Subject: One-hand tube bender for reverse bends

We supply refrigeration fitters. On ladders and in plant rooms they have one hand free for the tool, and often need the legs of the tube to bend away from them. Please design a hand-held ratcheting tube bender with a reverse-bending attachment. With its tools changed over, it must also bend the ordinary way, legs toward the fitter.

The first version is for 7/8 inch (22.23 mm) soft copper tube to ASTM B280. It must reach 90 degrees with 5 degrees over for springback, on a centreline radius of at least three tube diameters. Formers for 1/2, 5/8 and 3/4 inch will follow, and the rest of the tool should be ready for them.

A bend should take no more than 40 squeezes, and no more than 300 N near the end of the handle. That same grip must do no harm if the tube jams. The bend must hold whenever the hand opens. Fitters wear gloves, so they can't hunt for a small catch to release it.

The tool should weigh no more than 1.8 kg with the attachment on. It must lie in a case tray of 500 x 280 mm, whatever position it was left in, and stay shut there. It will meet rain, compressor oil and grit, and should last 10,000 bends.

We expect to sell 8,000 a year. The factory cost should stay under 75 euros, with tooling earned back in three years. The maker is a hand-tool factory with two people on assembly, who can't file or match pieces to each other.

## Design

**What the tube asks of the tool**

The largest tube sets the loads. At 22.23 mm outside and 1.14 mm wall, with work-hardened copper at about 220 MPa, its bending moment is 4 × 10.5² × 1.14 × 220 = 111 N·m. Three diameters is 67 mm, so I take a former with a centreline radius of about 75 mm.

At 90 degrees each leg stands at 45 degrees. The blocks that push the legs turn on pins, and their spacing fixes both the thrust and the width of the tool:

| Pins from centre | Thrust at 90° | Width over swivelled blocks | Verdict |
|---|---|---|---|
| 85 mm | 6.3 kN | 205 mm | far too much for one hand |
| 105 mm | 3.0 kN | 245 mm | chosen |
| 125 mm | 1.9 kN | 285 mm | too wide for the tray |

The working thrust is therefore 3 kN. On a jammed tube a 300 N grip gives 300 × 150 / 10.6 = 4.2 kN before friction, which takes at least 0.1 kN of it, so the tool must stand 4.1 kN.

**Pushing the legs away from the fitter**

| Layout | Result |
|---|---|
| Former fixed ahead of the nose; the bar carries the crossbar on an arm over it | chosen: the bar pushes for both kinds of bend |
| Crossbar fixed; the bar pulls the former back | ordinary bends still need a push, so it takes a second set of teeth and pawls |
| Arm under the nose | runs about 50 mm below the tube, against 22 mm above: 150 N·m in the arm instead of 67 |

The crossbar's underside is at z = 15 mm, the rolled rims of its upper pins reach down to 13.8, and the former's top is at 13, so they pass with 0.8 mm to spare when the bar is level. At the end of a bend the 0.25 mm of play in the bar's guide can take about 0.5 mm of that, and the arm's 0.1 mm of play on the bar about 0.6 mm more. With no tube to hold them up, the rims can then touch the former, so its top must come down by more than 0.3 mm, and the clearance is to be tested. For ordinary bends the crossbar is turned over and clamped in the nose seat, and the former goes on the bar's end.

**One tooth for each squeeze**

The bar travels 93 mm. An ordinary bend to 95 degrees uses about 89 mm of that, counted from fully back.

| Feed | At the limit | Verdict |
|---|---|---|
| 2 mm | 45 squeezes | too many |
| 2.5 mm | 36 squeezes; 3000 × 10.6 / 150 = 212 N, about 260 N with friction | chosen |
| 5 mm | needs an 18.3 mm arm: 366 N before friction | too heavy |

The lever turns 22 degrees. The first 3.5 take up the gap; the rest, at a 10.6 mm arm, drives the bar 3.4 mm. That is one tooth and 0.9 mm over, so that the holding pawl can drop in behind the next tooth. Its tooth lies flat on the bar's 10 degree flank, and the load draws it in.

**Releasing in gloves**

A thumb catch would be one more piece and hard to find in gloves. The lever itself does the job: pulled outward against a rubber buffer, it tips the drive pawl clear at 16 degrees, and its lug frees the holding pawl at 17. The bar is then pushed home by hand. A wire loop at the tail holds the lever shut in the case.

**Carrying 3 kN through small sections**

- The crossbar, 24 × 6 mm, sees 1.5 kN × 105 mm / 555 mm³ = 284 MPa at its middle hole. With the blocks' spreading push and twist I estimate 530 MPa, against a yield of about 800. A jam makes that about 720, too close for an estimate, so the crossbar needs more section.
- A block pin's 10 mm root sees up to 2.12 kN × 15 mm / 98 mm³ = 324 MPa.
- The fixed adapter hooks over the nose's lip with 4.7 mm of steel: 3 kN × 20 mm / 169 mm³ plus 14 MPa of pull is about 370 MPa. The hook clears the lip's top by 0.3 mm, so the screw clamps on the seat's floor alone.
- The seat's rear wall takes no thrust. It stands back from the crossbar and has a 2.5 mm root radius, because the nose bends most there.

**A body that needs no fitting**

A body milled from solid starts as a 316 × 47 × 53 mm billet of 2.1 kg, most of which becomes chips. At 75 euros for the whole tool that loses to a die casting, whose die is spread over 24,000 tools in three years. One broach sizes the bar's whole guide, so nobody has to match a bar to a body.

| Pieces | Material and process | What it asks of the shape |
|---|---|---|
| Body | aluminium A380, pressure die cast, milled, broached, powder coated | draft; windows over the guide's bridges |
| Former | A380, die cast, socket broached, polished | hollow from its flat back |
| Toothed bar | C45 drawn flat, sawn, milled, induction hardened, zinc plated | one tooth form; holes before hardening |
| Lever, both adapters | 42CrMo4, investment cast, machined, heat treated, chromed | fillets; heavy sections near the gate |
| Drive pawl | 42CrMo4, turned, milled, hardened | round shank |
| Holding pawl | 42CrMo4, metal injection moulded, hardened | parted at one side, so no seam on the tooth |
| Crossbar | 42CrMo4, blanked, reamed, tempered, chromed | pin holes cut from solid |
| Keeper | S355 strip, blanked, bent, drilled, chromed | holes after bending |
| Blocks | PA6-GF30, injection moulded | cored walls, draft |
| Block pins | 23MnB4, cold headed, part hardened, nickel plated | soft rim to roll over |
| Springs | spring steel, coiled or stamped | room before solid |
| Buffer; loop; label | moulded NBR; bent 304 wire; cut PET film | parting at the shoulder; wide bends; round corners |

Dowel pins, screws, washers, the spring anchor and ball detents are bought.

**Putting it together**

1. Press in the spring anchor, slide in the bar and fit its catch screw from below.
2. Fit the buffer, the holding pawl with its pin, then the leaf spring while the driver still has room.
3. Load the drive pawl and its spring into the lever, hook the lever's lug over the holding pawl's tail and press in the front pin. Add the return spring, loop and label.
4. Press the pins, with their blocks, into the crossbar and roll their rims over.
5. Fit the moving adapter with its keeper, the crossbar, the fixed adapter and the former.

**Against the brief**

| Target | Verdict |
|---|---|
| 90° and 5° over | met: 104° at the stop in reverse, 101° the ordinary way |
| Radius of three diameters | met: 75 mm, 3.4 diameters |
| Smaller tubes | met for the blocks, which have all four grooves; the formers follow |
| 40 squeezes | 36 at most by the sum; not sure until the overrun grows |
| 300 N | about 260 N estimated; to be tested |
| Jammed tube at 300 N | not met yet: the nose may take a slight set, so it and the crossbar must be strengthened, then tested |
| Holds when the hand opens | met in normal pumping; missed if the lever slips from the hand above about 2.4 kN, when it can trip the release |
| Release in gloves | met: the lever does it; about 30 N, to be tested |
| 1.8 kg | missed: about 2.05 kg |
| Tray; stays shut | met: 433 × 245 mm at the longest; the loop holds the lever |
| Rain, oil, grit | to be tested; coil springs and pivot pins are bare steel and rely on grease, so they must be coated or made stainless |
| 10,000 bends | to be tested, once guide wear and the nose's fatigue are worked out |
| 8,000 a year, no matching | no piece is matched to another; the assembly time for two people has to be worked out |
| 75 euros, tooling in three years | not costed; die casting, the drawn bar and bought pins serve it, but pieces and tooling must be summed before release |

The solid neck, thick pins and M8 screws that 3 kN asks for are part of the extra mass. These weak spots stay open:

- At 3 kN, play and give leave only about 0.2 mm of overrun to spare, little more than the pieces' scatter. The lever needs more travel or less give, or a squeeze may gain no tooth.
- The hardened teeth slide on greased aluminium, with no wear plate. The wear sum must show whether one is needed.
- Unloaded blocks can hang 0.4 to 0.7 mm below the former's groove until the tube lifts them.
- The hand spans about 94 mm near the end of the open handle, which is wide for a small hand. If gloved fitters can't span it, the handle must come in.

**A lever that can drop the bend, and 0.25 kg too much**

The changes named above must come before production, and so must the two below. None of them is in the model that follows yet:

- A lever that slips from the hand, even at 4.1 kN, must be stopped before its lug touches the holding pawl, yet still pass 17 degrees when a gloved hand pulls it outward. Both have to be tested.
- At least 0.25 kg must come out of the adapters, crossbar and lever, where they are stressed least, unless the buyer agrees to a heavier tool. How thin they can be at 4.1 kN, without the lever bending more and using up the overrun, has to be worked out.

design.py (build123d, millimetres) builds the pieces and their assembly, and ends with product, the parts list, where each made piece names the folder of its shop programs. Its other words: bodies: what moves as one, the first standing still; joins: how the copies of a body hold; joints: a tree, each at 0 in the pose drawn; after: joints that move first; holds_by: the pair that keeps a setting, or hand, or load; flexible: thin and springy; stops: copies that meet at the end of a range; followers: pushed along until they touch; springs: their two ends; order: each copy with the way it comes from, and how far; show: about six seconds of the product at work; stands: false if it is held, hung or bolted down; set: formed after fitting; bends: pressed aside as the other moves; in_place: wound, tied or threaded where it sits; carries: the load of its use; yearly: how many are made in a year; spec: the ratings, loads, sizes and flows of such a product. Part 1 of 2:

FILE: design.py
"""Ratcheting crossbow tube bender with its reverse attachment fitted.

Stations: x from the body's tail, z from the top of the toothed bar, which is also the tube's level.
"""
from math import cos, radians, sin, tan

from build123d import *


HELD_AT = 93.1  # top of the bar above the floor
PLAY, FIT = 0.15, 0.05  # a side: round the bar, and at the machined faces that keep it and the arm level
M3_HOLE, M3_SINK, WING_D, WING_HOLE, WASHER_T = 3.4, 6.8, 8, 9, 1.6

# Body
DRAFT, CORE_DRAFT = 1, 1.5
ROOF, DECK, SEAT_Z, LIP_Z, BASE = 5.5, -24.5, -27.5, -23, -50
WINDOWS = (119, 146), (188, 209)
SEAT_X, NOSE, LIP_CHAMFER, RIM_R = 295, 316, 1.2, 0.8
SEAT_R = 2.5  # at the root of the seat's rear wall, where the nose is bent most
PLAN = [(-10, 11.5), (140, 14.5), (203, 14.5), (277, 23.5), (330, 23.5)]  # x, half width
BELLY = [(-1, -17), (1.5, -19.5), (8, -19.5), (12, -16), (100, -16), (176, -47), (NOSE, -43.5)]
CHANNEL = [(-10, 9), (140, 12), (160, 12), (172, 8.4), (207, 8.4), (279, 17), (330, 17)]  # x, half width; thick walls carry the thrust into the nose
UNDER_ROOF, UNDER_DECK = 0.5, -28.5
CEILING = [(2.5, BASE), (4, 2.5), (104, 2.5), (106, UNDER_ROOF), (115, UNDER_ROOF), (116, -3), (148.5, -3), (149.5, UNDER_ROOF), (184.5, UNDER_ROOF), (185.5, -3), (205, -3),
           (206, UNDER_DECK), (272, UNDER_DECK), (281, -33), (312, -33), (313, BASE)]
# The bar slides, greased, on two bridges and under two pads of the roof; one broach sizes all of them and the sides.
BRIDGES, PADS, PAD_WIDTH = ((122.5, 142.5), (191.5, 209)), ((108, 117), (150, 186)), 8
BRIDGE_Z, STOP_Z, CHEEK_Z, WING_BOSS_Z, TAIL_WEB_Z, STOCK = -15, -19, -27, -38.4, -19, 0.5
LABEL_X, LABEL_L, LABEL_W, LABEL_R, LABEL_T, RECESS = 167, 33, 18, 1, 0.2, 1
ANCHOR_X, ANCHOR_D, ANCHOR_L, ANCHOR_TOP, ANCHOR_BOSS_Z = 232, 4, 16, -27.5, -35

# Ratchet: each squeeze turns the drive pawl forward by more than a tooth, and the holding pawl keeps the gain.
# The drive pawl's crowned face rolls on a flank like a gear tooth. The holding pawl lies flat on one, and the load draws it in.
# At rest the lever lies on a rubber buffer, with its lug 2 mm above the holding pawl's tail. Pulled outward against the buffer,
# it tips the drive pawl clear at 16 degrees, and only then, at 17, does its lug free the holding pawl.
BAR_W, BAR_H, BAR_L, BAR_END = 10, 12, 206, 233
PITCH, TOOTH_H, FLANK, RAMP, TEETH, FIRST_FLANK = 2.5, 1.3, 10, 40, 44, -45.4  # leaves crests 0.7 wide
BACK, FORWARD = -9, 84
CATCH_D, CATCH_HEAD, CATCH_SEAT = 5, 8.5, 1.5  # the head stops in a round seat, so deep in the rear bridge
CATCH_X, DETENT_X = BRIDGES[0][0] + CATCH_SEAT - CATCH_HEAD / 2 - FORWARD - BAR_END, -7  # from the bar's end
DETENT_D, DETENT_L, DETENT_SUNK, BALL_D, BALL_OUT, DIMPLE_D = 4, 9, 0.1, 2.5, 0.8, 2.2
PIN_D, PIN_L, PIN_SEAT, PIN_BORE, PIN_SINK = 5, 28, 4.97, 5.1, 6
LEVER_PIN, PAWL_PIN = (179, -22), (149, -18.5)
LEVER_W, RELEASE, SQUEEZE = 14.5, -20, 22
GRIP_TOP = [(-165, -65), (-139, -53), (-100, -40), (-59, -29), (-25, -21.5)]  # from the lever's pin
GRIP_UNDER = [(-161.5, -72), (-137, -60.5), (-98, -47), (-57.5, -36), (-25, -28.5)]
HEEL = (-20, -29.5)
LEAN, HEAD_W, HEAD_R, HEAD_L = 25, 15, 9, 24  # the lever's head leans back
SOCKET_D, SOCKET_FLOOR, SOCKET_DRILL, REAMED_TO = 10, -18, 9.8, -17.3
EYE, EYE_ARM, EYE_R, EYE_HOLE, LUG, LUG_R = (24.2, -18.9), 11, 3, 2.5, (-10.5, 3.5), 1.5
BUFFER_AT, BUFFER_L, BUFFER_SET, BUFFER_D, BUFFER_TIP, STEM_HOLE, STEM_L = -9, 14.8, 0.3, 12, 11, 5, 3.5  # the lever at rest squeezes it by BUFFER_SET
PLUNGER_D, PLUNGER_TIP, PLUNGER_FOOT, LAND = 9.9, 11, -14, 0.5
CROWN_R, CROWN_AHEAD, CROWN_FROM, CROWN_TO, THROAT_R = 2.5, 0.15, 12, -15, 3  # the drive pawl's face, centred ahead of its axis and between two angles, and the hollow under it
PIN_SLOT, SINK = 5.8, 2  # wide enough that the socket, not the pin, takes the plunger's thrust
SPRING_BORE, SPRING_SEAT = 5, -6
RIDE = -0.55  # at rest a tooth's slope holds the plunger so far in
PAWL_W, PAWL_R, PAWL_TAIL, TAIL_TOP, TAIL_UNDER, PAWL_IN, PAWL_TOOTH, RELIEF = 14.2, 4, 20.3, -3.5, -6.2, 1.05, 9, 10
LEAF_X, LEAF_Z, LEAF_W, LEAF_TIP_W, LEAF_T, LEAF_HOLE, LEAF_TAPPED, LEAF_DRILLED = 130, -25.5, 19, 5, 0.5, 4.2, 9, 10.5
LEAF_BACK, LEAF_ROOT, LEAF_FLAT, LEAF_ARM, LEAF_R, LEAF_BEND = 5.5, 4, 6, 32.7, 10, 1.6
PAWL_SPRING = dict(outer=4.5, wire=0.5, fitted_length=RIDE + SPRING_SEAT - SOCKET_FLOOR)
NECK_D, HOOK_WIRE, HOOK_Z = 2.4, 0.8, LEVER_PIN[1] + EYE[1]
HOOKS = LEVER_PIN[0] + EYE[0] + 0.5, ANCHOR_X + (NECK_D + HOOK_WIRE) / 2  # through the lever's eye and round the anchor's neck
RETURN_SPRING = dict(outer=7, wire=HOOK_WIRE, fitted_length=HOOKS[1] - HOOKS[0])
LOOP_PIN, LOOP_D, LOOP_HOLE, LOOP_W, LOOP_L, LOOP_R, LOOP_END, LOOP_SWING = (6, -15), 1.6, 2.2, 25, 27, 2.4, 6, 22  # it pinches the mouths of its holes, and stays where it is put

# Bending tools. The blocks take copper tube to ASTM B280: 1/2, 5/8, 3/4 and 7/8 inch outside.
# Of the kit's formers only the fitted one, for 7/8 inch, is made
CLOSE_TUBES, WIDE_TUBES, GROOVE_PLAY, GROOVE_DEPTHS = (12.7, 15.88), (19.05, 22.23), 0.2, (3, 4)
CROSS_X, CROSS_Z, CROSS_L, CROSS_W, CROSS_T, CROSS_END_R, CROSS_CORNER = 310, 15, 240, 24, 6, 18, 3
CLOSE_Y, WIDE_Y, BLOCK, BLOCK_H, COLLAR, SWIVELS = 66, 105, 25, 29.6, 1.5, (8, -56)
HUB_R, CORE_R, CORE_DEPTH = 8.6, 10.5, 7  # inside the blocks
SHANK_D, SHANK_L, CAP_D, CAP_RIM, CAP_H = 13, 30, 24, 1.5, 4
TAIL_D, TAIL_HOLE, TAIL_SINK, TAIL_R = 10.06, 10, 11, 0.5  # the solid tail is pressed into a reamed hole
TAIL_BORE, TAIL_DEPTH, CURL_D, CURL_H = 7.6, 1.2, 12.5, 1.2
LEG_X, LEG_L, ARM_W, ARM_TOP, CREASE_X, PAD_W, PAD_T = 218.5, 18.5, 33, 27, 282, 45, 4.4
RAIL_W, RAIL_L = 6, 13.5  # in the roof of the arm's slot; it bears on the bar
FLUTE_Y, FLUTE_W, FLUTE_L, FLUTE_Z = 7.5, 8.5, 10, 5
KEEPER_T, KEEPER_R, KEEPER_TOP, KEEPER_SCREW_Z = 4, 3.5, 11, 3.5
FOOT_X, FOOT_Y, KEEPER_TAPPED, KEEPER_DRILLED = 6, 10.5, 7, 9  # two more screws from below, beside the slot, carry the arm's overhang
FIXED_TOP, FIXED_W, POST_W, POST_T, POST_R, STUB_L = -18, 46, 31, 10.5, 3, 14
LIP_CLEAR = 0.3  # over the nose's lip, so that the wing screw clamps the fixed adapter on the seat's floor alone
STUB_W, STUB_H = BAR_W - 0.1, BAR_H - 0.1  # as cast
FORMER_X, FORMER_R, FORMER_DEPTH, FORMER_H, FORMER_WALL = 384, 75, 45, 26.8, 2.5
FORMER_Z = -0.4  # the blocks hang so low in their play
STEEL_WALL = 3  # where the adapters are hollow below

CROSS_TOP = CROSS_Z + CROSS_T
SEAT_W = CROSS_W + 2 * PLAY
SLOT_W, SLOT_Z, GUIDE_H, SOCKET_H = BAR_W + 2 * PLAY, -BAR_H - FIT, BAR_H + 0.25, BAR_H + 2 * PLAY
UP, DOWN = (Align.CENTER, Align.CENTER, Align.MIN), (Align.CENTER, Align.CENTER, Align.MAX)


def leaned(u, w, angle=LEAN):
    """A point of the lever's head, u forward of the socket's axis and w along it, as x and z from the pin."""
    return tuple(Vector(u, w).rotate(Axis.Z, angle))[:2]


def buffer_seat(w=0):
    """The point of the buffer's seat that lies w above its middle, as x and z."""
    return Vector(LEVER_PIN) + Vector(leaned(HEAD_W / 2 + BUFFER_L - BUFFER_SET, BUFFER_AT + w))


def outline(points, radii):
    """A polygon with a radius, or 0, at each corner."""
    with BuildSketch() as sketch:
        with BuildLine():
            Polyline(points, close=True)
        make_face()
        for point, radius in zip(points, radii):
            if radius:
                fillet(sketch.vertices().sort_by_distance((*point, 0))[0], radius)
    face = sketch.face()
    return face if face.normal_at().Z > 0 else -face


def symmetric(half, radii):
    """An outline mirrored about the x axis."""
    return outline([(x, -y) for x, y in half] + half[::-1], radii + radii[::-1])


def border(faces):
    """The edges round a patch of faces."""
    return ShapeList(e for e in faces.edges() if sum(e in f.edges() for f in faces) == 1)


def flank_edges(part):
    """The edges where the two flanks meet the faces that run across."""
    return border(part.faces().filter_by(lambda f: abs(f.normal_at().Y) > 0.5))


def pocket(x0, x1, width, mouth, floor, y=0):
    """A rounded hollow of an investment casting."""
    with BuildPart() as hollow:
        with BuildSketch(Plane.XY.offset(floor)), Locations(((x0 + x1) / 2, y)):
            RectangleRounded(x1 - x0, width, 2.5)
        extrude(amount=mouth - floor)
        fillet(hollow.edges().group_by(Axis.Z)[0 if mouth > floor else -1], 1.5)
    return hollow.part


def drafted(x0, x1, width, tip, root, y=0, radius=1):
    """A rib or core of the die casting that widens from z = tip to z = root."""
    with BuildPart() as rib:
        with BuildSketch(Plane.XY.offset(tip)), Locations(((x0 + x1) / 2, y)):
            RectangleRounded(x1 - x0, width, radius)
        extrude(amount=root - tip, taper=-CORE_DRAFT)
    return rib.part


def drilled(d, depth, at, along):
    """A blind hole with the drill's point."""
    with BuildPart() as hole, Locations(Plane(at, z_dir=along)):
        Cylinder(d / 2, depth, align=UP)
        with Locations((0, 0, depth)):
            Cone(d / 2, 0, 0.3 * d, align=UP)
    return hole.part


def under_body():
    """All that lies below the body's rim."""
    with BuildPart() as under:
        with BuildSketch(Plane.XZ):
            add(outline([(-60, BELLY[0][1]), *BELLY, (380, BELLY[-1][1]), (380, -100), (-60, -100)], [0, 0, 3, 4, 4, 40, 45]))
        extrude(amount=80, both=True)
    return under.part


def body_room():
    """The channel inside the body, open below"""
    (rear0, rear1), (front0, front1) = BRIDGES
    with BuildPart() as room:
        with BuildSketch(Plane.XY.offset(BASE)):
            add(symmetric(CHANNEL, [0, 300, 15, 15, 60, 100, 0]))
        extrude(amount=60, taper=CORE_DRAFT)
        with BuildSketch(Plane.XZ):
            add(outline(CEILING, [0, *[1.5] * 14, 0]))
        extrude(amount=30, both=True, mode=Mode.INTERSECT)
        fillet(flank_edges(room.part).filter_by_position(Axis.Z, BASE + 1, ROOF), 1)
        ribs = [drafted(x0 - 1, x1, 15.5, BRIDGE_Z, 0) for x0, x1 in BRIDGES]
        ribs += [drafted(PAWL_PIN[0] - 5, PAWL_PIN[0] + 5, 10, CHEEK_Z, ROOF, side * (LEVER_W / 2 + 5.55)) for side in (1, -1)]  # cheeks
        ribs += [drafted(LEAF_X - 4.5, LEAF_X + 4.5, 9, LEAF_Z, BRIDGE_Z, radius=3),  # leaf spring's seat
                 drafted(rear0 + 0.2, rear0 + 5.5, 30, STOP_Z, 0), drafted(rear1 - 7.5, rear1 - 4.5, 30, BRIDGE_Z, 0),  # tie the catch screw's stop to the walls
                 drafted(-5, 8, 3, TAIL_WEB_Z, ROOF)]  # stops the squeeze
        add(ribs, mode=Mode.SUBTRACT)
        with BuildSketch(Plane.XZ):  # buffer's seat
            high, low = buffer_seat(BUFFER_D / 2 + 2), buffer_seat((UNDER_DECK - buffer_seat().Y) / cos(radians(LEAN)))
            Polygon(high, low, (front1, UNDER_DECK), (front1, high.Y), align=None)
        extrude(amount=15, both=True, mode=Mode.SUBTRACT)
        for x, z, d in (ANCHOR_X, ANCHOR_BOSS_Z, 9), (SEAT_X, WING_BOSS_Z, 16):
            with BuildSketch(Plane.XY.offset(z)), Locations((x, 0)):
                Circle(d / 2)
            extrude(amount=DECK - z, taper=-3, mode=Mode.SUBTRACT)
        for x, z, d, depth in (LEAF_X, LEAF_Z, 2.9, 7), (SEAT_X, WING_BOSS_Z, WING_HOLE - 0.5, SEAT_Z + STOCK - WING_BOSS_Z):  # cored leads for the drills
            with Locations((x, 0, z)):
                Cone(d / 2, d / 2 - 0.04 * depth, depth, align=UP)
        add([drafted(x0, x1, SLOT_W + 0.4, UNDER_ROOF, STOP_Z - 1, radius=0.2) for x0, x1 in ((rear0 - 20, rear0), (rear1 - 0.5, front0))])  # the bar's way under the roofs
        add([drafted(x0, x1, PAD_WIDTH, SLOT_Z + GUIDE_H - STOCK, ROOF) for x0, x1 in PADS], mode=Mode.SUBTRACT)
        with BuildSketch(Plane.XY.offset(SLOT_Z + 1)), Locations((BAR_END + FORWARD + CATCH_X, 0)):  # catch screw's seat
            Circle(CATCH_HEAD / 2)
        extrude(amount=STOP_Z - SLOT_Z - 2, taper=-CORE_DRAFT)
    return room.part


def guide_mouth():
    """A ramp at the front of the guide, so that no crest catches its edge"""
    x = BRIDGES[1][1]
    with BuildPart() as mouth:
        with BuildSketch(Plane.XZ):
            Polygon((x - 3, SLOT_Z + STOCK), (x + 3, SLOT_Z - 1.5), (x + 3, ROOF), (x - 3, ROOF), align=None)
        extrude(amount=SLOT_W, both=True)
        add(drafted(x - 2.5, x + 2.5, SLOT_W + 0.1, SLOT_Z - 2, ROOF, radius=0.5), mode=Mode.INTERSECT)
    return mouth.part


def nose_seat(stock=0, draft=0):
    """The cross seat for the crossbar or the fixed adapter, which bear on its floor and its front wall."""
    rear, front, floor = SEAT_X - SEAT_W / 2 - SEAT_R + stock, SEAT_X + SEAT_W / 2 - stock, SEAT_Z + stock
    lean = -floor * tan(radians(draft))
    with BuildPart() as seat:
        with BuildSketch(Plane.XZ):
            add(outline([(rear - lean, 0), (rear, floor), (front, floor), (front + lean, 0)], [0, SEAT_R - stock, 0, 0]))
        extrude(amount=30, both=True)
    return seat.part


def body_casting():
    (rear0, rear1), (front0, front1) = WINDOWS
    lip = SEAT_X + SEAT_W / 2
    top = [(-2, BASE), (0, ROOF), (rear0, ROOF), (rear0 + 0.3, 0), (rear1 - 0.3, 0), (rear1, ROOF), (front0, ROOF), (front0 + 0.3, 0),
           (front1, 0), (front1 + 0.8, DECK), (lip - 8, DECK), (lip - 4, LIP_Z), (NOSE, LIP_Z), (NOSE + 0.6, BASE)]
    with BuildPart() as body:
        with BuildSketch(Plane.XY.offset(BASE)):
            add(symmetric(PLAN, [0, 300, 60, 100, 0]))
        extrude(amount=60, taper=DRAFT)
        with BuildSketch(Plane.XZ):
            add(outline(top, [0, 4, 3, 0.8, 0.8, 3, 3, 0.8, 2.5, 2, 2, 2, 2.2, 0]))
        extrude(amount=30, both=True, mode=Mode.INTERSECT)
        fillet(flank_edges(body.part).filter_by_position(Axis.Z, BASE + 1, ROOF + 1), 2)
        add(under_body(), mode=Mode.SUBTRACT)
        belly = body.faces().filter_by(lambda f: f.normal_at().Z < -0.1)
        fillet(border(belly), RIM_R)
        add(body_room(), mode=Mode.SUBTRACT)
        add([drafted(x0 - 2, x1 + 2, SLOT_W - 2 * STOCK, SLOT_Z + STOCK, ROOF) for x0, x1 in BRIDGES] + [guide_mouth()], mode=Mode.SUBTRACT)
        add(nose_seat(STOCK, CORE_DRAFT), mode=Mode.SUBTRACT)
        with BuildSketch(Plane.XY.offset(ROOF - RECESS)), Locations((LABEL_X, 0)):
            RectangleRounded(LABEL_L + 1, LABEL_W + 1, 1.5)
        extrude(amount=RECESS, taper=-15, mode=Mode.SUBTRACT)
        with Locations((ANCHOR_X, 0, DECK)):  # shallow round recess in the deck
            Cone(3.7, 4.3, 0.6, mode=Mode.SUBTRACT)
    return body.part


def buffer_hole():
    """Where the hole for the buffer's stem begins, and the way that it runs"""
    (x, z, _), (dx, dz) = buffer_seat(), leaned(1, 0)
    return (x, 0, z), (dx, 0, dz)


def make_body():
    with BuildPart() as body:
        add(body_casting())
        with Locations((BAR_END, 0, SLOT_Z)):  # the bar's guide
            Box(BAR_L, SLOT_W, GUIDE_H, align=(Align.MAX, Align.CENTER, Align.MIN), mode=Mode.SUBTRACT)
        add(nose_seat(), mode=Mode.SUBTRACT)
        with Locations((SEAT_X, 0, SEAT_Z)):
            Hole(WING_HOLE / 2)
        with BuildSketch(Plane.XZ), Locations((SEAT_X + SEAT_W / 2, LIP_Z)):
            RegularPolygon(LIP_CHAMFER, 4)
        extrude(amount=30, both=True, mode=Mode.SUBTRACT)
        with Locations([Plane((x, side * PIN_L / 2, z), z_dir=(0, side, 0)) for x, z in (LEVER_PIN, PAWL_PIN) for side in (1, -1)]):
            CounterSinkHole(PIN_SEAT / 2, PIN_SINK / 2, PIN_L / 2, counter_sink_angle=90)
        add([drilled(LOOP_HOLE, LOOP_END, (LOOP_PIN[0], side * LOOP_W / 2, LOOP_PIN[1]), (0, -side, 0)) for side in (1, -1)], mode=Mode.SUBTRACT)
        add([drilled(d, depth, (LEAF_X, 0, LEAF_Z), (0, 0, 1)) for d, depth in ((4, LEAF_TAPPED), (3.3, LEAF_DRILLED))], mode=Mode.SUBTRACT)  # M4
        add(drilled(STEM_HOLE, STEM_L + 0.5, *buffer_hole()), mode=Mode.SUBTRACT)
        add(drilled(ANCHOR_D, ANCHOR_TOP - ANCHOR_BOSS_Z, (ANCHOR_X, 0, ANCHOR_BOSS_Z), (0, 0, 1)), mode=Mode.SUBTRACT)
    return body.part


def make_label():
    with BuildPart() as label:
        with BuildSketch():
            RectangleRounded(LABEL_L, LABEL_W, LABEL_R)
        extrude(amount=LABEL_T)
    return label.part


def on_flank(down, root=(0, 0)):
    """The point of a gap's loaded side that lies so far below its root."""
    return root[0] + down * tan(radians(FLANK)), root[1] - down


def on_ramp(down, root=(0, 0)):
    """The same on its sloping side."""
    return root[0] - down / tan(radians(RAMP)), root[1] - down


def make_toothed_bar():
    """Origin: top of the front end."""
    with BuildPart() as bar:
        Box(BAR_L, BAR_W, BAR_H, align=(Align.MAX, Align.CENTER, Align.MAX))
        with BuildSketch(Plane.XZ), Locations([(FIRST_FLANK - k * PITCH, TOOTH_H - BAR_H) for k in range(TEETH)]):
            Polygon((0, 0), on_ramp(TOOTH_H), on_flank(TOOTH_H), align=None)
        extrude(amount=BAR_W, both=True, mode=Mode.SUBTRACT)
        for x, d in (CATCH_X, CATCH_D), (DETENT_X, DETENT_D):  # M5 and M4
            with Locations((x, 0, 0)):
                Hole(d / 2)
    return bar.part


def lever_casting():
    """Origin: the pin."""
    half = HEAD_W / 2
    shoulder = (HEAD_R**2 - half**2) ** 0.5
    throat, toe, front, rear = leaned(-half, -15), leaned(half, -HEAD_L), leaned(half, shoulder), leaned(-half, shoulder)
    with BuildPart() as lever:
        with BuildSketch(Plane.XZ) as side:
            with BuildLine():
                Spline(*GRIP_TOP, throat)
                Line(throat, rear)
                ThreePointArc(rear, leaned(0, HEAD_R), front)
                Polyline(front, toe, leaned(-half, -HEAD_L), HEEL, GRIP_UNDER[-1])
                Spline(*GRIP_UNDER)
                Line(GRIP_UNDER[0], GRIP_TOP[0])
            make_face()
            for corners, radius in ((GRIP_TOP[0], GRIP_UNDER[0], toe), 2.5), ((throat, front, rear, leaned(-half, -HEAD_L), HEEL, GRIP_UNDER[-1]), 5):
                fillet([side.vertices().sort_by_distance((*p, 0))[0] for p in corners], radius)
        extrude(amount=LEVER_W / 2, both=True)
        fillet(lever.faces().filter_by(Plane.XZ).edges(), 2)
        with BuildSketch(Plane.XZ):  # release lug
            with Locations(LUG):
                Circle(LUG_R)
            Polygon((LUG[0], LUG[1] - LUG_R), (-5, LUG[1] - LUG_R), (-5, LUG[1] + 2), (LUG[0], LUG[1] + LUG_R), align=None)
        extrude(amount=5, both=True)
        with BuildSketch(Plane.XZ), Locations(Vector(EYE) - Vector(leaned(EYE_ARM / 2, 0, RELEASE))):  # spring eye; at full release its top lies flat under the deck
            SlotCenterToCenter(EYE_ARM, 2 * EYE_R, rotation=RELEASE)
        extrude(amount=1.5, both=True)
    return lever.part


def make_lever():
    with BuildPart() as lever:
        add(lever_casting())
        for d, floor in (SOCKET_DRILL, SOCKET_FLOOR), (SOCKET_D, REAMED_TO):
            with Locations(Rot(0, -LEAN, 0) * Pos(0, 0, floor)):
                Cylinder(d / 2, 30, align=UP, mode=Mode.SUBTRACT)
        with BuildSketch(Plane.XZ):
            Circle(PIN_BORE / 2)
            with Locations(EYE):
                Circle(EYE_HOLE / 2)
        extrude(amount=LEVER_W, both=True, mode=Mode.SUBTRACT)
    return lever.part

def make_rest_buffer():
    """NBR of 80 Shore A: about 65 N/mm. Origin: its seat; +z points to the lever"""
    stem = STEM_HOLE / 2 + 0.2
    with BuildPart() as buffer:
        with BuildSketch(Plane.XZ):
            add(outline([(0, -STEM_L), (stem - 0.6, -STEM_L), (stem, 1 - STEM_L), (stem, 0), (BUFFER_D / 2, 0), (BUFFER_TIP / 2, BUFFER_L), (0, BUFFER_L)], [0, 0.5, 0.5, 0, 0, 0.8]))
        revolve(axis=Axis.Z)
    return buffer.part

def drive_tooth():
    """The drive pawl's tooth from front to back: the throat's bottom, the crown's foot, centre and tip, the land's end, and the back's foot"""
    crown = Vector(CROWN_AHEAD, PLUNGER_TIP - CROWN_R * sin(radians(CROWN_FROM)))
    tip, foot, throat = (crown + leaned(r, 0, angle) for r, angle in ((CROWN_R, CROWN_FROM), (CROWN_R, CROWN_TO), (CROWN_R + THROAT_R, CROWN_TO)))
    land = tip - (LAND, 0)
    return throat - (0, THROAT_R), foot, crown, tip, land, land - leaned(PLUNGER_D, 0, RAMP)


def make_drive_pawl():
    """Origin: the lever's pin, with the plunger right out"""
    bottom, foot, _, tip, land, back = drive_tooth()
    with BuildPart() as pawl:
        with Locations((0, 0, PLUNGER_FOOT)):
            Cylinder(PLUNGER_D / 2, PLUNGER_TIP - PLUNGER_FOOT, align=UP)
        chamfer(pawl.edges().sort_by(Axis.Z)[0], 0.5)
        with BuildSketch(Plane.XZ):
            with BuildLine():
                RadiusArc(bottom, foot, THROAT_R)
                RadiusArc(foot, tip, -CROWN_R)
                Polyline(tip, land, back, (back.X, PLUNGER_FOOT), (bottom.X, PLUNGER_FOOT), bottom)
            make_face()
            with Locations((0, SINK / 2 + (PIN_SLOT - PIN_D) / 2)):
                SlotCenterToCenter(SINK, PIN_SLOT, rotation=90, mode=Mode.SUBTRACT)
        extrude(amount=PLUNGER_D, both=True, mode=Mode.INTERSECT)
        add(drilled(SPRING_BORE, SPRING_SEAT - PLUNGER_FOOT, (0, 0, PLUNGER_FOOT), (0, 0, 1)), mode=Mode.SUBTRACT)
    return pawl.part


def make_holding_pawl():
    """Origin: its pin. Its tooth has the angle of the bar's flanks, and its back is relieved"""
    root = BAR_END + FIRST_FLANK - PAWL_TOOTH * PITCH - PAWL_PIN[0], TOOTH_H - BAR_H - PAWL_PIN[1]
    chin, tip, heel = on_flank(TOOTH_H + 0.5, root), on_flank(TOOTH_H - PAWL_IN, root), on_ramp(TOOTH_H - PAWL_IN, root)
    back = heel[0] - (heel[1] - PAWL_R) / tan(radians(RAMP + RELIEF)), PAWL_R
    with BuildPart() as pawl:
        with BuildSketch(Plane.XZ):
            Circle(PAWL_R)
            add(outline([(0, -PAWL_R), (PAWL_TAIL, TAIL_UNDER), (PAWL_TAIL, TAIL_TOP), (chin[0], TAIL_TOP), chin, tip, heel, back, (0, PAWL_R)], [0, 1, 0.5, 0.8, 1, 0.1, 0.2, 1, 0]))
            Circle(PIN_BORE / 2, mode=Mode.SUBTRACT)
            with Locations((10.5, -0.3)):
                Circle(2.5, mode=Mode.SUBTRACT)
        extrude(amount=PAWL_W / 2, both=True)
    return pawl.part


def leaf_plan():
    """Corners of one side of the leaf, which tapers so that it is stressed evenly"""
    return [(-LEAF_BACK, LEAF_W / 2), (LEAF_ROOT, LEAF_W / 2), (LEAF_FLAT + LEAF_ARM, LEAF_TIP_W / 2)]


def make_leaf_spring():
    """Origin: the screw hole, on the face toward the body"""
    with BuildPart() as leaf:
        with BuildSketch(Plane.XZ):
            with BuildLine():
                flat = Line((-LEAF_BACK, -LEAF_T / 2), (LEAF_FLAT, -LEAF_T / 2))
                bend = JernArc(flat @ 1, flat % 1, LEAF_R + LEAF_T / 2, LEAF_BEND)
                PolarLine(bend @ 1, LEAF_ARM, LEAF_BEND)
            trace(line_width=LEAF_T)
        extrude(amount=LEAF_W, both=True)
        with BuildSketch():
            add(symmetric(leaf_plan(), [1, 5, 1]))
        extrude(amount=5, both=True, mode=Mode.INTERSECT)
        Hole(LEAF_HOLE / 2)
    return leaf.part


def coil(outer, wire, fitted_length):
    with BuildPart() as spring:
        Cylinder(outer / 2, fitted_length, align=UP)
        Hole(outer / 2 - wire)
    return spring.part


def make_pawl_spring():
    return coil(**PAWL_SPRING)


def make_return_spring():
    return coil(**RETURN_SPRING)


def make_tail_loop():
    """Origin: on its hinge line."""
    y = LOOP_W / 2
    with BuildPart() as loop:
        with BuildLine(Plane.YZ) as path:
            FilletPolyline((LOOP_END - y, 0), (-y, 0), (-y, -LOOP_L), (y, -LOOP_L), (y, 0), (y - LOOP_END, 0), radius=LOOP_R)
        with BuildSketch(Plane.XZ.offset(y - LOOP_END)):
            Circle(LOOP_D / 2)
        sweep(path=path.wire())
    return loop.part


def flutes():
    """The two grooves down the moving adapter's back."""
    return [pocket(-FLUTE_L, FLUTE_L, FLUTE_W, ARM_TOP + 1, FLUTE_Z, y) for y in (FLUTE_Y, -FLUTE_Y)]


def moving_casting():
    """Origin: its back face, at the top of the bar."""
    crease, shoulder, end, pad = CREASE_X - LEG_X, CROSS_X - CROSS_W / 2 - LEG_X, CROSS_X + CROSS_W / 2 - 1 - LEG_X, CROSS_TOP + PAD_T
    lip_x, lip_z = LEG_L + KEEPER_T + 1.5, KEEPER_TOP + 0.3
    with BuildPart() as arm:
        with BuildSketch(Plane.XZ):
            add(outline([(0, SLOT_Z), (LEG_L, SLOT_Z), (LEG_L, lip_z), (lip_x, lip_z), (lip_x, CROSS_Z), (end, CROSS_Z), (end, pad), (crease, pad), (0, ARM_TOP)],
                        [1.2, KEEPER_R + 0.2, 0.3, 1.5, 1.5, 1.2, 1.2, 10, 2.5]))
        extrude(amount=PAD_W, both=True)
        with BuildSketch():
            add(symmetric([(-5, ARM_W / 2), (crease, ARM_W / 2), (shoulder - 3, PAD_W / 2), (end + 5, PAD_W / 2)], [0, 5, 15, 0]))
        extrude(amount=40, both=True, mode=Mode.INTERSECT)
        fillet(flank_edges(arm.part), 1)
        add(flutes(), mode=Mode.SUBTRACT)
        add(pocket(LEG_L + 0.1, shoulder - STEEL_WALL, ARM_W - 2 * STEEL_WALL, 0, pad - STEEL_WALL + 0.5), mode=Mode.SUBTRACT)
        with Locations((CROSS_X - LEG_X, 0, CROSS_TOP)):  # crossbar's seat
            Box(CROSS_W, 2 * PAD_W, 10, align=DOWN, mode=Mode.SUBTRACT)
            Hole(WING_HOLE / 2)
        with Locations((0, 0, STOCK)):  # slot for the bar's end
            Box(2 * (BAR_END - LEG_X), SLOT_W, 20, align=DOWN, mode=Mode.SUBTRACT)
        with BuildSketch(), Locations((RAIL_L, 0)):
            SlotOverall(RAIL_L - STOCK, RAIL_W, align=(Align.MAX, Align.CENTER))
        extrude(amount=STOCK, both=True)
    return arm.part


def keeper_screws():
    """Where the keeper's screws enter the moving adapter, and the way that each runs."""
    return [((LEG_L, 0, KEEPER_SCREW_Z), (-1, 0, 0)), *[((FOOT_X, side * FOOT_Y, SLOT_Z), (0, 0, 1)) for side in (1, -1)]]


def keeper_sinks():
    """The same on the keeper's outside, facing outward."""
    return [Plane(Vector(start) - Vector(way) * KEEPER_T, z_dir=-Vector(way)) for start, way in keeper_screws()]


def make_moving_adapter():
    with BuildPart() as arm:
        add(moving_casting())
        with Locations((0, 0, FIT)):  # the rail is milled to its depth from the keeper's seat
            Box(2 * (BAR_END - LEG_X), SLOT_W, 1, align=DOWN, mode=Mode.SUBTRACT)
        for d, depth in (3, KEEPER_TAPPED), (2.5, KEEPER_DRILLED):  # M3
            add([drilled(d, depth, *screw) for screw in keeper_screws()], mode=Mode.SUBTRACT)
    return arm.part


def make_keeper():
    """Origin: as the moving adapter's."""
    front, under = LEG_L + KEEPER_T, SLOT_Z - KEEPER_T
    with BuildPart() as keeper:
        with BuildSketch(Plane.XZ):
            add(outline([(0, under), (front, under), (front, KEEPER_TOP), (LEG_L, KEEPER_TOP), (LEG_L, SLOT_Z), (0, SLOT_Z)], [0, KEEPER_R + KEEPER_T, 0, 0, KEEPER_R, 0]))
        extrude(amount=ARM_W / 2, both=True)
        with Locations((BAR_END + DETENT_X - LEG_X, 0, SLOT_Z)):  # takes the detent's ball
            Hole(DIMPLE_D / 2)
        with Locations(keeper_sinks()):
            CounterSinkHole(M3_HOLE / 2, M3_SINK / 2, KEEPER_T + 1, counter_sink_angle=90)
    return keeper.part


def pin_seats():
    """Where the block pins' shoulders lie on the crossbar, facing their heads."""
    return [Plane((0, side * y, z), x_dir=(1, 0, 0), z_dir=(0, 0, up)) for y, z, up in ((CLOSE_Y, CROSS_T, 1), (WIDE_Y, 0, -1)) for side in (-1, 1)]


def make_crossbar():
    with BuildPart() as bar:
        with BuildSketch() as plan:
            SlotOverall(CROSS_L, 2 * CROSS_END_R, rotation=90)
            Rectangle(CROSS_W, CROSS_L + 2, mode=Mode.INTERSECT)
            fillet(plan.vertices().filter_by(lambda v: abs(v.X) > 1), CROSS_CORNER)
        extrude(amount=CROSS_T)
        with Locations(pin_seats()):
            CounterSinkHole(TAIL_HOLE / 2, TAIL_SINK / 2, counter_sink_angle=90)
        Hole(WING_D / 2)  # M8
    return bar.part


def block_grooves(tubes):
    """The grooves on a block's rear and front faces."""
    with BuildPart() as grooves:
        for side, tube, depth in zip((-1, 1), tubes, GROOVE_DEPTHS):
            r = (tube + GROOVE_PLAY) / 2
            with Locations((side * (BLOCK / 2 - depth + r), 0, 0)):
                Cylinder(r, BLOCK + 2, rotation=(90, 0, 0))
    return grooves.part


def block_cores(end):
    """Half of a block's bore, and the hollows that open in that end (1: under the pin's head)"""
    face, floor, bore = end * BLOCK_H / 2, end * (BLOCK_H / 2 - CORE_DEPTH), SHANK_D / 2 + 0.1
    with BuildPart() as cores:
        with BuildSketch(Plane.XZ):
            add(outline([(0, 0), (bore, 0), (bore + 0.15, face), (0, face)], []))
            add(outline([(HUB_R, face), (HUB_R + 0.1, floor), (CORE_R - 0.1, floor), (CORE_R, face)], [0, 0.8, 0.8]))
        revolve(axis=Axis.Z)
        if end < 0:
            with BuildSketch(Plane.XY.offset(face)), Locations((-0.4, 0)), GridLocations(10.8, 17.6, 2, 2):
                Circle(1.9)
            extrude(amount=BLOCK_H - 6, taper=0.6)
    return cores.part


def block(tubes, collar):
    """Origin: its middle; +z points to the pin's head."""
    with BuildPart() as part:
        with BuildSketch(Plane.XY.offset(-BLOCK_H / 2)):
            RectangleRounded(BLOCK + 0.3, BLOCK + 0.3, 1.5)
        extrude(amount=BLOCK_H - collar, taper=0.6)
        fillet(part.edges().group_by(Axis.Z)[-1], 0.6)
        if collar:
            with Locations((0, 0, BLOCK_H / 2)):
                Cylinder(CAP_D / 2 - 0.4, collar, align=DOWN)
        add([block_grooves(tubes), block_cores(1), block_cores(-1)], mode=Mode.SUBTRACT)
    return part.part


def make_close_block():
    return block(CLOSE_TUBES, COLLAR)


def make_wide_block():
    return block(WIDE_TUBES, 0)


def make_block_pin():
    """Origin: the shoulder that bears on the crossbar. The rim of the tail is drawn rolled over."""
    rim, floor, end = SHANK_L + CAP_RIM, TAIL_DEPTH - CROSS_T, -CROSS_T - CURL_H
    with BuildPart() as pin:
        with BuildSketch(Plane.XZ) as half:
            with BuildLine():
                Polyline((0, SHANK_L + CAP_H), (0, floor), (TAIL_BORE / 2, -CROSS_T), (TAIL_BORE / 2, end), (CURL_D / 2, end), (CURL_D / 2, -CROSS_T), (TAIL_D / 2, -CROSS_T),
                         (TAIL_D / 2, 0), (SHANK_D / 2, 0), (SHANK_D / 2, SHANK_L), (CAP_D / 2, SHANK_L), (CAP_D / 2, rim))
                TangentArc((0, SHANK_L + CAP_H), (CAP_D / 2, rim), tangent=(1, 0))
            make_face()
            fillet(half.vertices().group_by(Axis.Y)[0], 1)
            fillet(half.vertices().group_by(Axis.X)[-1], 0.5)
            fillet(half.vertices().sort_by_distance((TAIL_D / 2, 0, 0))[0], TAIL_R)
        revolve(axis=Axis.Z)
    return pin.part


def fixed_pockets():
    """The hollows under the fixed adapter's key"""
    key = SEAT_X - FORMER_X
    return [pocket(key - 9, key + 6, 11, SEAT_Z - 1, FIXED_TOP - STEEL_WALL - 1, y) for y in (14, -14)]


def fixed_casting():
    """Origin: the post's face, level with the top of the bar."""
    rear, lip, nose, top = SEAT_X - CROSS_W / 2 - FORMER_X, SEAT_X + CROSS_W / 2 - FORMER_X, NOSE + 0.5 - FORMER_X, FORMER_Z + FORMER_H / 2
    with BuildPart() as arm:
        with BuildSketch(Plane.XZ):
            add(outline([(rear, SEAT_Z), (POST_T, SEAT_Z), (POST_T, top), (0, top), (0, FIXED_TOP), (rear, FIXED_TOP)], [1.2, 2.5, 2, 2, 3, 1.2]))
        extrude(amount=FIXED_W, both=True)
        with BuildSketch():
            add(symmetric([(rear - 5, FIXED_W / 2), (nose + 3, FIXED_W / 2), (nose + 15, POST_W / 2), (POST_T + 5, POST_W / 2)], [0, 15, 20, 0]))
        extrude(amount=40, both=True, mode=Mode.INTERSECT)
        fillet(flank_edges(arm.part), 1)
        with BuildSketch(Plane.YZ), Locations((0, top)):  # the post's round shoulders
            Rectangle(FIXED_W, 2 * POST_R)
            RectangleRounded(POST_W, POST_W, POST_R, align=(Align.CENTER, Align.MAX), mode=Mode.SUBTRACT)
        extrude(amount=POST_T, mode=Mode.SUBTRACT)
        add(fixed_pockets(), mode=Mode.SUBTRACT)
        with BuildSketch(Plane.XZ), Locations((lip, LIP_Z + LIP_CLEAR)):  # hooks over the nose's lip
            RectangleRounded(nose - lip, 10, LIP_CHAMFER + 0.1, align=(Align.MIN, Align.MAX))
        extrude(amount=FIXED_W, both=True, mode=Mode.SUBTRACT)
        with BuildSketch(Plane.YZ), Locations((0, FORMER_Z)):  # stub, like the bar's end
            RectangleRounded(STUB_W, STUB_H, 1)
        extrude(amount=-STUB_L)
        fillet(arm.edges(Select.LAST).filter_by(Axis.X, reverse=True), 0.5)
    return arm.part


def make_fixed_adapter():
    with BuildPart() as arm:
        add(fixed_casting())
        with Locations((SEAT_X - FORMER_X, 0, FIXED_TOP)):
            Hole(WING_D / 2)  # M8
        add(drilled(DETENT_D, BAR_H + 1, (-STUB_L - DETENT_X, 0, FORMER_Z + BAR_H / 2), (0, 0, -1)), mode=Mode.SUBTRACT)  # M4
    return arm.part


def former_room():
    """The socket and the pockets that open in the former's flat back"""
    centre, groove = FORMER_R - FORMER_DEPTH, (WIDE_TUBES[1] + GROOVE_PLAY) / 2
    with BuildPart() as room:
        for width, depth, corner in (SLOT_W + 0.2, STUB_L + PLAY, 0.8), (7, 32, 1.5):  # in a forward bend the bar's end pushes on the step
            with BuildSketch(Plane.YZ):
                RectangleRounded(width, SOCKET_H + 0.2, corner)
            extrude(amount=-depth, taper=2)
        with BuildSketch(Plane.YZ):
            for y, width in (18, 20.5), (46, 31):
                with Locations((y, 0), (-y, 0)):
                    RectangleRounded(width, FORMER_H - 2 * FORMER_WALL, 3)
        extrude(amount=-32, taper=1.7)
        with BuildSketch(Plane.XZ):
            with Locations((centre, 0)):
                Rectangle(FORMER_R - groove - 1, FORMER_H, align=(Align.MAX, Align.CENTER))
            with Locations((-FORMER_DEPTH, 0)):
                Circle(groove + FORMER_WALL, mode=Mode.SUBTRACT)
        revolve(axis=Axis((centre, 0, 0), (0, 0, 1)), mode=Mode.INTERSECT)
    return room.part


def former_casting():
    """Origin: the middle of its flat back."""
    half, slope = FORMER_H / 2, FORMER_R * tan(radians(0.75))
    with BuildPart() as former:
        with BuildSketch(Plane.XZ):
            Polygon((0, -half), (0, half), (-FORMER_R, half - slope), (-FORMER_R, slope - half), align=None)
        extrude(amount=FORMER_R, both=True)
        with Locations((FORMER_R - FORMER_DEPTH, 0, 0)):
            Cylinder(FORMER_R, 2 * FORMER_H, mode=Mode.INTERSECT)
            fillet(former.edges().filter_by(GeomType.LINE, reverse=True), 0.8)
            Torus(FORMER_R + 0.5, (WIDE_TUBES[1] + GROOVE_PLAY) / 2, mode=Mode.SUBTRACT)
        add(former_room(), mode=Mode.SUBTRACT)
    return former.part


def make_former():
    with BuildPart() as former:
        add(former_casting())
        Box(2 * (STUB_L + PLAY), SLOT_W, SOCKET_H, mode=Mode.SUBTRACT)  # the socket is sized with a broach
        add(drilled(DIMPLE_D, FORMER_H / 2, (-STUB_L - DETENT_X, 0, -FORMER_H / 2), (0, 0, 1)), mode=Mode.SUBTRACT)  # takes the detent's ball
    return former.part


def make_screw(d, length, head_d, head_h, key, form):
    """Socket screws: "cap" ISO 4762, "button" ISO 7380, "countersunk" ISO 10642."""
    with BuildPart() as screw:
        Cylinder(d / 2, length, align=DOWN)
        if form == "countersunk":
            Cone(d / 2, head_d / 2, head_h, align=DOWN)
        else:
            Cylinder(head_d / 2, head_h, align=UP)
            fillet(screw.edges().sort_by(Axis.Z)[-1], 0.4 if form == "cap" else head_h - 0.3)
        with BuildSketch(screw.faces().sort_by(Axis.Z)[-1]):
            RegularPolygon(key / 2, 6, major_radius=False)
        extrude(amount=-0.6 * head_h, mode=Mode.SUBTRACT)
    return screw.part


def make_wing_screw(length):
    """M8, in the light American form with square wings."""
    with BuildPart() as screw:
        Cone(6.5, 5.5, 7.5, align=UP)
        fillet(screw.edges().sort_by(Axis.Z)[-1], 2.5)
        with BuildSketch(Plane.YZ):
            add(outline([(3, 1), (16.5, 9), (13, 15.5), (3, 6)], [0, 1.5, 1.5, 0]))
            mirror(about=Plane.YZ)
        extrude(amount=1.9, both=True)
        Cylinder(WING_D / 2, length, align=DOWN)
    return screw.part


def make_washer():
    """M8, small series, ISO 7092."""
    with BuildPart() as washer:
        Cylinder(7.5, WASHER_T, align=UP)
        Hole(4.2)
    return washer.part


def make_pivot_pin():
    with BuildPart() as pin:
        Cylinder(PIN_D / 2, PIN_L, align=UP)
        chamfer(pin.edges().filter_by(GeomType.CIRCLE), 0.5)
    return pin.part


def make_spring_anchor():
    """Grooved pin with a neck for the spring's hook, DIN 1469. Origin: its top"""
    with BuildPart() as pin:
        Cylinder(ANCHOR_D / 2 + 0.02, ANCHOR_L, align=DOWN)
        with Locations((0, 0, HOOK_Z - ANCHOR_TOP)):
            Cylinder(ANCHOR_D, 1.6, mode=Mode.SUBTRACT)
            Cylinder(NECK_D / 2, 1.6)
    return pin.part


def make_ball_detent():
    """M4 ball spring plunger; a screwdriver sets how far its ball stands out. Origin: its mouth"""
    with BuildPart() as detent:
        Cylinder(DETENT_D / 2, DETENT_L, align=DOWN)
        with Locations((0, 0, -DETENT_L)):
            Box(DETENT_D, 0.6, 0.8, align=UP, mode=Mode.SUBTRACT)
        with Locations((0, 0, BALL_OUT - BALL_D / 2)):
            Sphere(BALL_D / 2)
    return detent.part


def at(x, z, y=0):
    """A station of the tool in the product's frame."""
    return (x, y, z + HELD_AT)


def in_socket(w):
    """The point of the socket's axis that lies w above the lever's pin."""
    return at(*(a + b for a, b in zip(LEVER_PIN, leaned(0, w))))


if __name__ == "__main__":
    close_block, wide_block, block_pin = make_close_block(), make_wide_block(), make_block_pin()
    pivot_pin, detent, washer, keeper_screw = make_pivot_pin(), make_ball_detent(), make_washer(), make_screw(3, 10, 6.72, 1.86, 2, "countersunk")
    OVER = (180, 0, 0)

    assembly = Compound(children=[
        Location(at(0, 0)) * make_body(),  # Body-1
        Location(at(LABEL_X, ROOF - RECESS)) * make_label(),  # Label-1
        Location(at(BAR_END, 0)) * make_toothed_bar(),  # Toothed bar-1
        Location(at(BAR_END + CATCH_X, -BAR_H), OVER) * make_screw(CATCH_D, 8, CATCH_HEAD, 5, 4, "cap"),  # Catch screw-1
        Location(at(*LEVER_PIN)) * make_lever(),  # Lever-1
        Location(in_socket(RIDE), (0, -LEAN, 0)) * make_drive_pawl(),  # Drive pawl-1
        Location(in_socket(SOCKET_FLOOR), (0, -LEAN, 0)) * make_pawl_spring(),  # Pawl spring-1
        Location(at(*PAWL_PIN)) * make_holding_pawl(),  # Holding pawl-1
        *[Location(at(*pin, PIN_L / 2), (90, 0, 0)) * pivot_pin for pin in (LEVER_PIN, PAWL_PIN)],  # Pivot pin
        Location(at(LEAF_X, LEAF_Z)) * make_leaf_spring(),  # Leaf spring-1
        Location(at(LEAF_X, LEAF_Z - LEAF_T), OVER) * make_screw(4, 8, 7.6, 2.2, 2.5, "button"),  # Leaf screw-1
        Location(at(buffer_seat().X, buffer_seat().Y), (0, -90 - LEAN, 0)) * make_rest_buffer(),  # Rest buffer-1
        Location(at(HOOKS[0], HOOK_Z), (0, 90, 90)) * make_return_spring(),  # Return spring-1
        Location(at(ANCHOR_X, ANCHOR_TOP)) * make_spring_anchor(),  # Spring anchor-1
        Location(at(*LOOP_PIN), (0, LOOP_SWING, 0)) * make_tail_loop(),  # Tail loop-1
        Location(at(BAR_END + DETENT_X, DETENT_SUNK - BAR_H), OVER) * detent,  # Ball detent-1
        Location(at(LEG_X, 0)) * make_moving_adapter(),  # Moving adapter-1
        Location(at(LEG_X, 0)) * make_keeper(),  # Keeper-1
        *[Location(at(LEG_X, 0)) * sink.location * keeper_screw for sink in keeper_sinks()],  # Keeper screw
        Location(at(CROSS_X, CROSS_Z)) * make_crossbar(),  # Crossbar-1
        *[Location(at(CROSS_X, CROSS_Z)) * seat.location * block_pin for seat in pin_seats()],  # Block pin
        *[Location(at(CROSS_X, CROSS_TOP + SHANK_L / 2, y)) * close_block for y in (-CLOSE_Y, CLOSE_Y)],  # Close block
        *[Location(at(CROSS_X, CROSS_Z - SHANK_L / 2, y), (180, 0, -turn)) * wide_block for y, turn in zip((-WIDE_Y, WIDE_Y), SWIVELS)],  # Wide block
        Location(at(CROSS_X, CROSS_TOP + PAD_T)) * washer,  # Washer-1
        Location(at(CROSS_X, CROSS_TOP + PAD_T + WASHER_T)) * make_wing_screw(12),  # Crossbar wing screw-1
        Location(at(FORMER_X, 0)) * make_fixed_adapter(),  # Fixed adapter-1
        Location(at(SEAT_X, WING_BOSS_Z), OVER) * washer,  # Washer-2
        Location(at(SEAT_X, WING_BOSS_Z - WASHER_T), (180, 0, 90)) * make_wing_screw(20),  # Nose wing screw-1
        Location(at(FORMER_X - STUB_L - DETENT_X, FORMER_Z + DETENT_SUNK - STUB_H / 2), OVER) * detent,  # Ball detent-2
        Location(at(FORMER_X, FORMER_Z)) * make_former(),  # Former-1
    ])

X, Y, Z, BELOW = [1, 0, 0], [0, 1, 0], [0, 0, 1], [0, 0, -1]
SOCKET_AXIS = [-sin(radians(LEAN)), 0, cos(radians(LEAN))]
BLOCKS = {"Close block-1": -CLOSE_Y, "Close block-2": CLOSE_Y, "Wide block-1": -WIDE_Y, "Wide block-2": WIDE_Y}
KEEPER_SCREWS, BLOCK_PINS = [f"Keeper screw-{k}" for k in (1, 2, 3)], [f"Block pin-{k}" for k in (1, 2, 3, 4)]
THRUST, FULL_GRIP = 3000, 300  # the thrust ends a 90 degree bend in 7/8 inch soft copper tube, and takes about 260 N, 150 mm from the lever's pin
OVERRUN = 0.9  # a squeeze drives the bar so much more than one tooth, so that the holding pawl still drops in when the thrust takes up the play and bends the lever

product = {
    "name": "Ratcheting tube bender with reverse attachment",
    "yearly": 8000,
    "stands": False,
    "pieces": {
        "Body": {"folder": "body", "material": "aluminium A380", "finish": "#b0181c paint"},
        "Label": {"folder": "label", "material": "PET", "finish": "#4f68a0 plastic"},
        "Toothed bar": {"folder": "toothed_bar", "material": "steel C45", "finish": "zinc steel"},
        "Lever": {"folder": "lever", "material": "alloy steel 42CrMo4", "finish": "chrome"},
        "Drive pawl": {"folder": "drive_pawl", "material": "alloy steel 42CrMo4", "finish": "blackened steel"},
        "Holding pawl": {"folder": "holding_pawl", "material": "alloy steel 42CrMo4", "finish": "blackened steel"},
        "Pawl spring": {"folder": "pawl_spring", "material": "spring steel", "finish": "steel"},
        "Return spring": {"folder": "return_spring", "material": "spring steel", "finish": "steel"},
        "Leaf spring": {"folder": "leaf_spring", "material": "spring steel", "finish": "blackened steel", "flexible": True},
        "Rest buffer": {"folder": "rest_buffer", "material": "rubber NBR", "finish": "black rubber"},
        "Tail loop": {"folder": "tail_loop", "material": "stainless steel 304", "finish": "stainless steel", "flexible": True},  # hard-drawn wire
        "Moving adapter": {"folder": "moving_adapter", "material": "alloy steel 42CrMo4", "finish": "chrome"},
        "Keeper": {"folder": "keeper", "material": "structural steel S355", "finish": "chrome"},  # the cold-forming grade S355MC
        "Crossbar": {"folder": "crossbar", "material": "alloy steel 42CrMo4", "finish": "chrome"},
        "Close block": {"folder": "close_block", "material": "PA6-GF30", "finish": "black plastic"},
        "Wide block": {"folder": "wide_block", "material": "PA6-GF30", "finish": "black plastic"},
        "Block pin": {"folder": "block_pin", "material": "bolt steel 23MnB4", "finish": "nickel", "set": True},
        "Fixed adapter": {"folder": "fixed_adapter", "material": "alloy steel 42CrMo4", "finish": "chrome"},
        "Former": {"folder": "former", "material": "aluminium A380", "finish": "polished aluminium"},
        "Pivot pin": {"bought": "hardened dowel pin ISO 8734 5 x 28", "material": "hardened steel", "finish": "steel"},
        "Catch screw": {"bought": "ISO4762 M5x8"},  # class 12.9
        "Leaf screw": {"bought": "ISO7380 M4x8"},  # class 10.9
        "Keeper screw": {"bought": "ISO10642 M3x10", "finish": "zinc steel"},  # class 10.9
        "Washer": {"bought": "small washer ISO 7092 M8", "material": "steel", "finish": "zinc steel"},
        "Spring anchor": {"bought": "grooved pin with neck DIN 1469 4 x 16", "material": "steel", "finish": "zinc steel"},
        "Ball detent": {"bought": "ball spring plunger M4 x 9, 12 to 18 N, with locking patch", "material": "stainless steel", "finish": "stainless steel",
                        "threads": [{"male": True, "d": DETENT_D, "pitch": 0.7, "from": [0, 0, -DETENT_L], "to": [0, 0, 0]}]},  # its sprung ball is drawn as part of it
        **{name: {"bought": f"wing screw M8x{length}, square wings, class 4.8", "material": "steel", "finish": "zinc steel",
                  "threads": [{"male": True, "d": WING_D, "pitch": 1.25, "from": [0, 0, 0], "to": [0, 0, -length]}]} for name, length in (("Crossbar wing screw", 12), ("Nose wing screw", 20))},
    },
    "bodies": {
        "frame": ["Body-1"],
        "bar": ["Toothed bar-1", "Catch screw-1", "Ball detent-1", "Moving adapter-1", "Keeper-1", *KEEPER_SCREWS, "Crossbar-1", "Washer-1", "Crossbar wing screw-1", *BLOCK_PINS],
        "lever": ["Lever-1"],
        "drive pawl": ["Drive pawl-1"],
        "holding pawl": ["Holding pawl-1"],
        "loop": ["Tail loop-1"],
        **{copy.lower(): [copy] for copy in BLOCKS},
    },
    "joins": [
        ["Label-1", "Body-1", "glue"], ["Pivot pin-1", "Body-1", "press"], ["Pivot pin-2", "Body-1", "press"], ["Spring anchor-1", "Body-1", "press"], ["Rest buffer-1", "Body-1", "press"],
        ["Catch screw-1", "Toothed bar-1", "glue"], ["Leaf screw-1", "Body-1", "glue"], *[[screw, "Moving adapter-1", "glue"] for screw in KEEPER_SCREWS],  # thread locker
        ["Keeper-1", "Ball detent-1", "snap"], ["Former-1", "Ball detent-2", "snap"],  # no barb: a sprung ball sits in a hole, and the tool pulls off by hand
        *[[pin, "Crossbar-1", how] for pin in BLOCK_PINS for how in ("press", "stake")],
    ],
    "joints": [
        {"name": "squeeze", "type": "hinge", "on": "frame", "moves": "lever", "at": at(*LEVER_PIN), "axis": Y, "range": [RELEASE, SQUEEZE]},
        # Each squeeze feeds the bar one tooth through the drive pawl, and the holding pawl holds it one way only; "after" is for sliding it by hand
        {"name": "feed", "type": "slide", "on": "frame", "moves": "bar", "at": at(LABEL_X, -BAR_H / 2), "axis": X, "range": [BACK, FORWARD],
         "after": {"squeeze": RELEASE}, "holds_by": ["Holding pawl-1", "Toothed bar-1"]},
        {"name": "plunge", "type": "slide", "on": "lever", "moves": "drive pawl", "at": in_socket(0), "axis": SOCKET_AXIS, "range": [PIN_D - PIN_SLOT - SINK - RIDE, -RIDE]},
        {"name": "click", "type": "hinge", "on": "frame", "moves": "holding pawl", "at": at(*PAWL_PIN), "axis": Y, "range": [0, 6]},  # from the bar's teeth to just past where the lever's lug leaves it
        {"name": "latch", "type": "hinge", "on": "frame", "moves": "loop", "at": at(*LOOP_PIN), "axis": Y, "range": [-107, 195],
         "holds_by": ["Tail loop-1", "Body-1"]},  # parked backward at work; swung under the squeezed lever, it keeps that shut for storage
        *[{"name": f"swivel {k}", "type": "hinge", "on": "bar", "moves": copy.lower(), "at": at(CROSS_X, CROSS_Z, y), "axis": Z} for k, (copy, y) in enumerate(BLOCKS.items(), 1)],
    ],
    "stops": [
        {"joint": "squeeze", "at": SQUEEZE, "between": ["Lever-1", "Body-1"]},
        {"joint": "squeeze", "at": RELEASE, "between": ["Lever-1", "Body-1"]},
        {"joint": "feed", "at": FORWARD, "between": ["Catch screw-1", "Body-1"]},
        {"joint": "feed", "at": BACK, "between": ["Keeper-1", "Body-1"]},
    ],
    "followers": [
        {"joint": "plunge", "between": ["Drive pawl-1", "Toothed bar-1"], "toward": 1},
        {"joint": "click", "between": ["Holding pawl-1", "Toothed bar-1", "Lever-1"], "toward": -1},
    ],
    "springs": [
        {"copy": "Pawl spring-1", "from": ["lever", in_socket(SOCKET_FLOOR)], "to": ["drive pawl", in_socket(RIDE + SPRING_SEAT)]},
        {"copy": "Return spring-1", "from": ["lever", at(HOOKS[0], HOOK_Z)], "to": ["frame", at(HOOKS[1], HOOK_Z)]},
        {"copy": "Leaf spring-1", "from": ["frame", at(LEAF_X - LEAF_BACK, LEAF_Z)], "to": ["holding pawl", at(LEAF_X + LEAF_FLAT + LEAF_ARM, PAWL_PIN[1] + TAIL_UNDER)]},
    ],
    "bends": [["Rest buffer-1", "Lever-1"]],
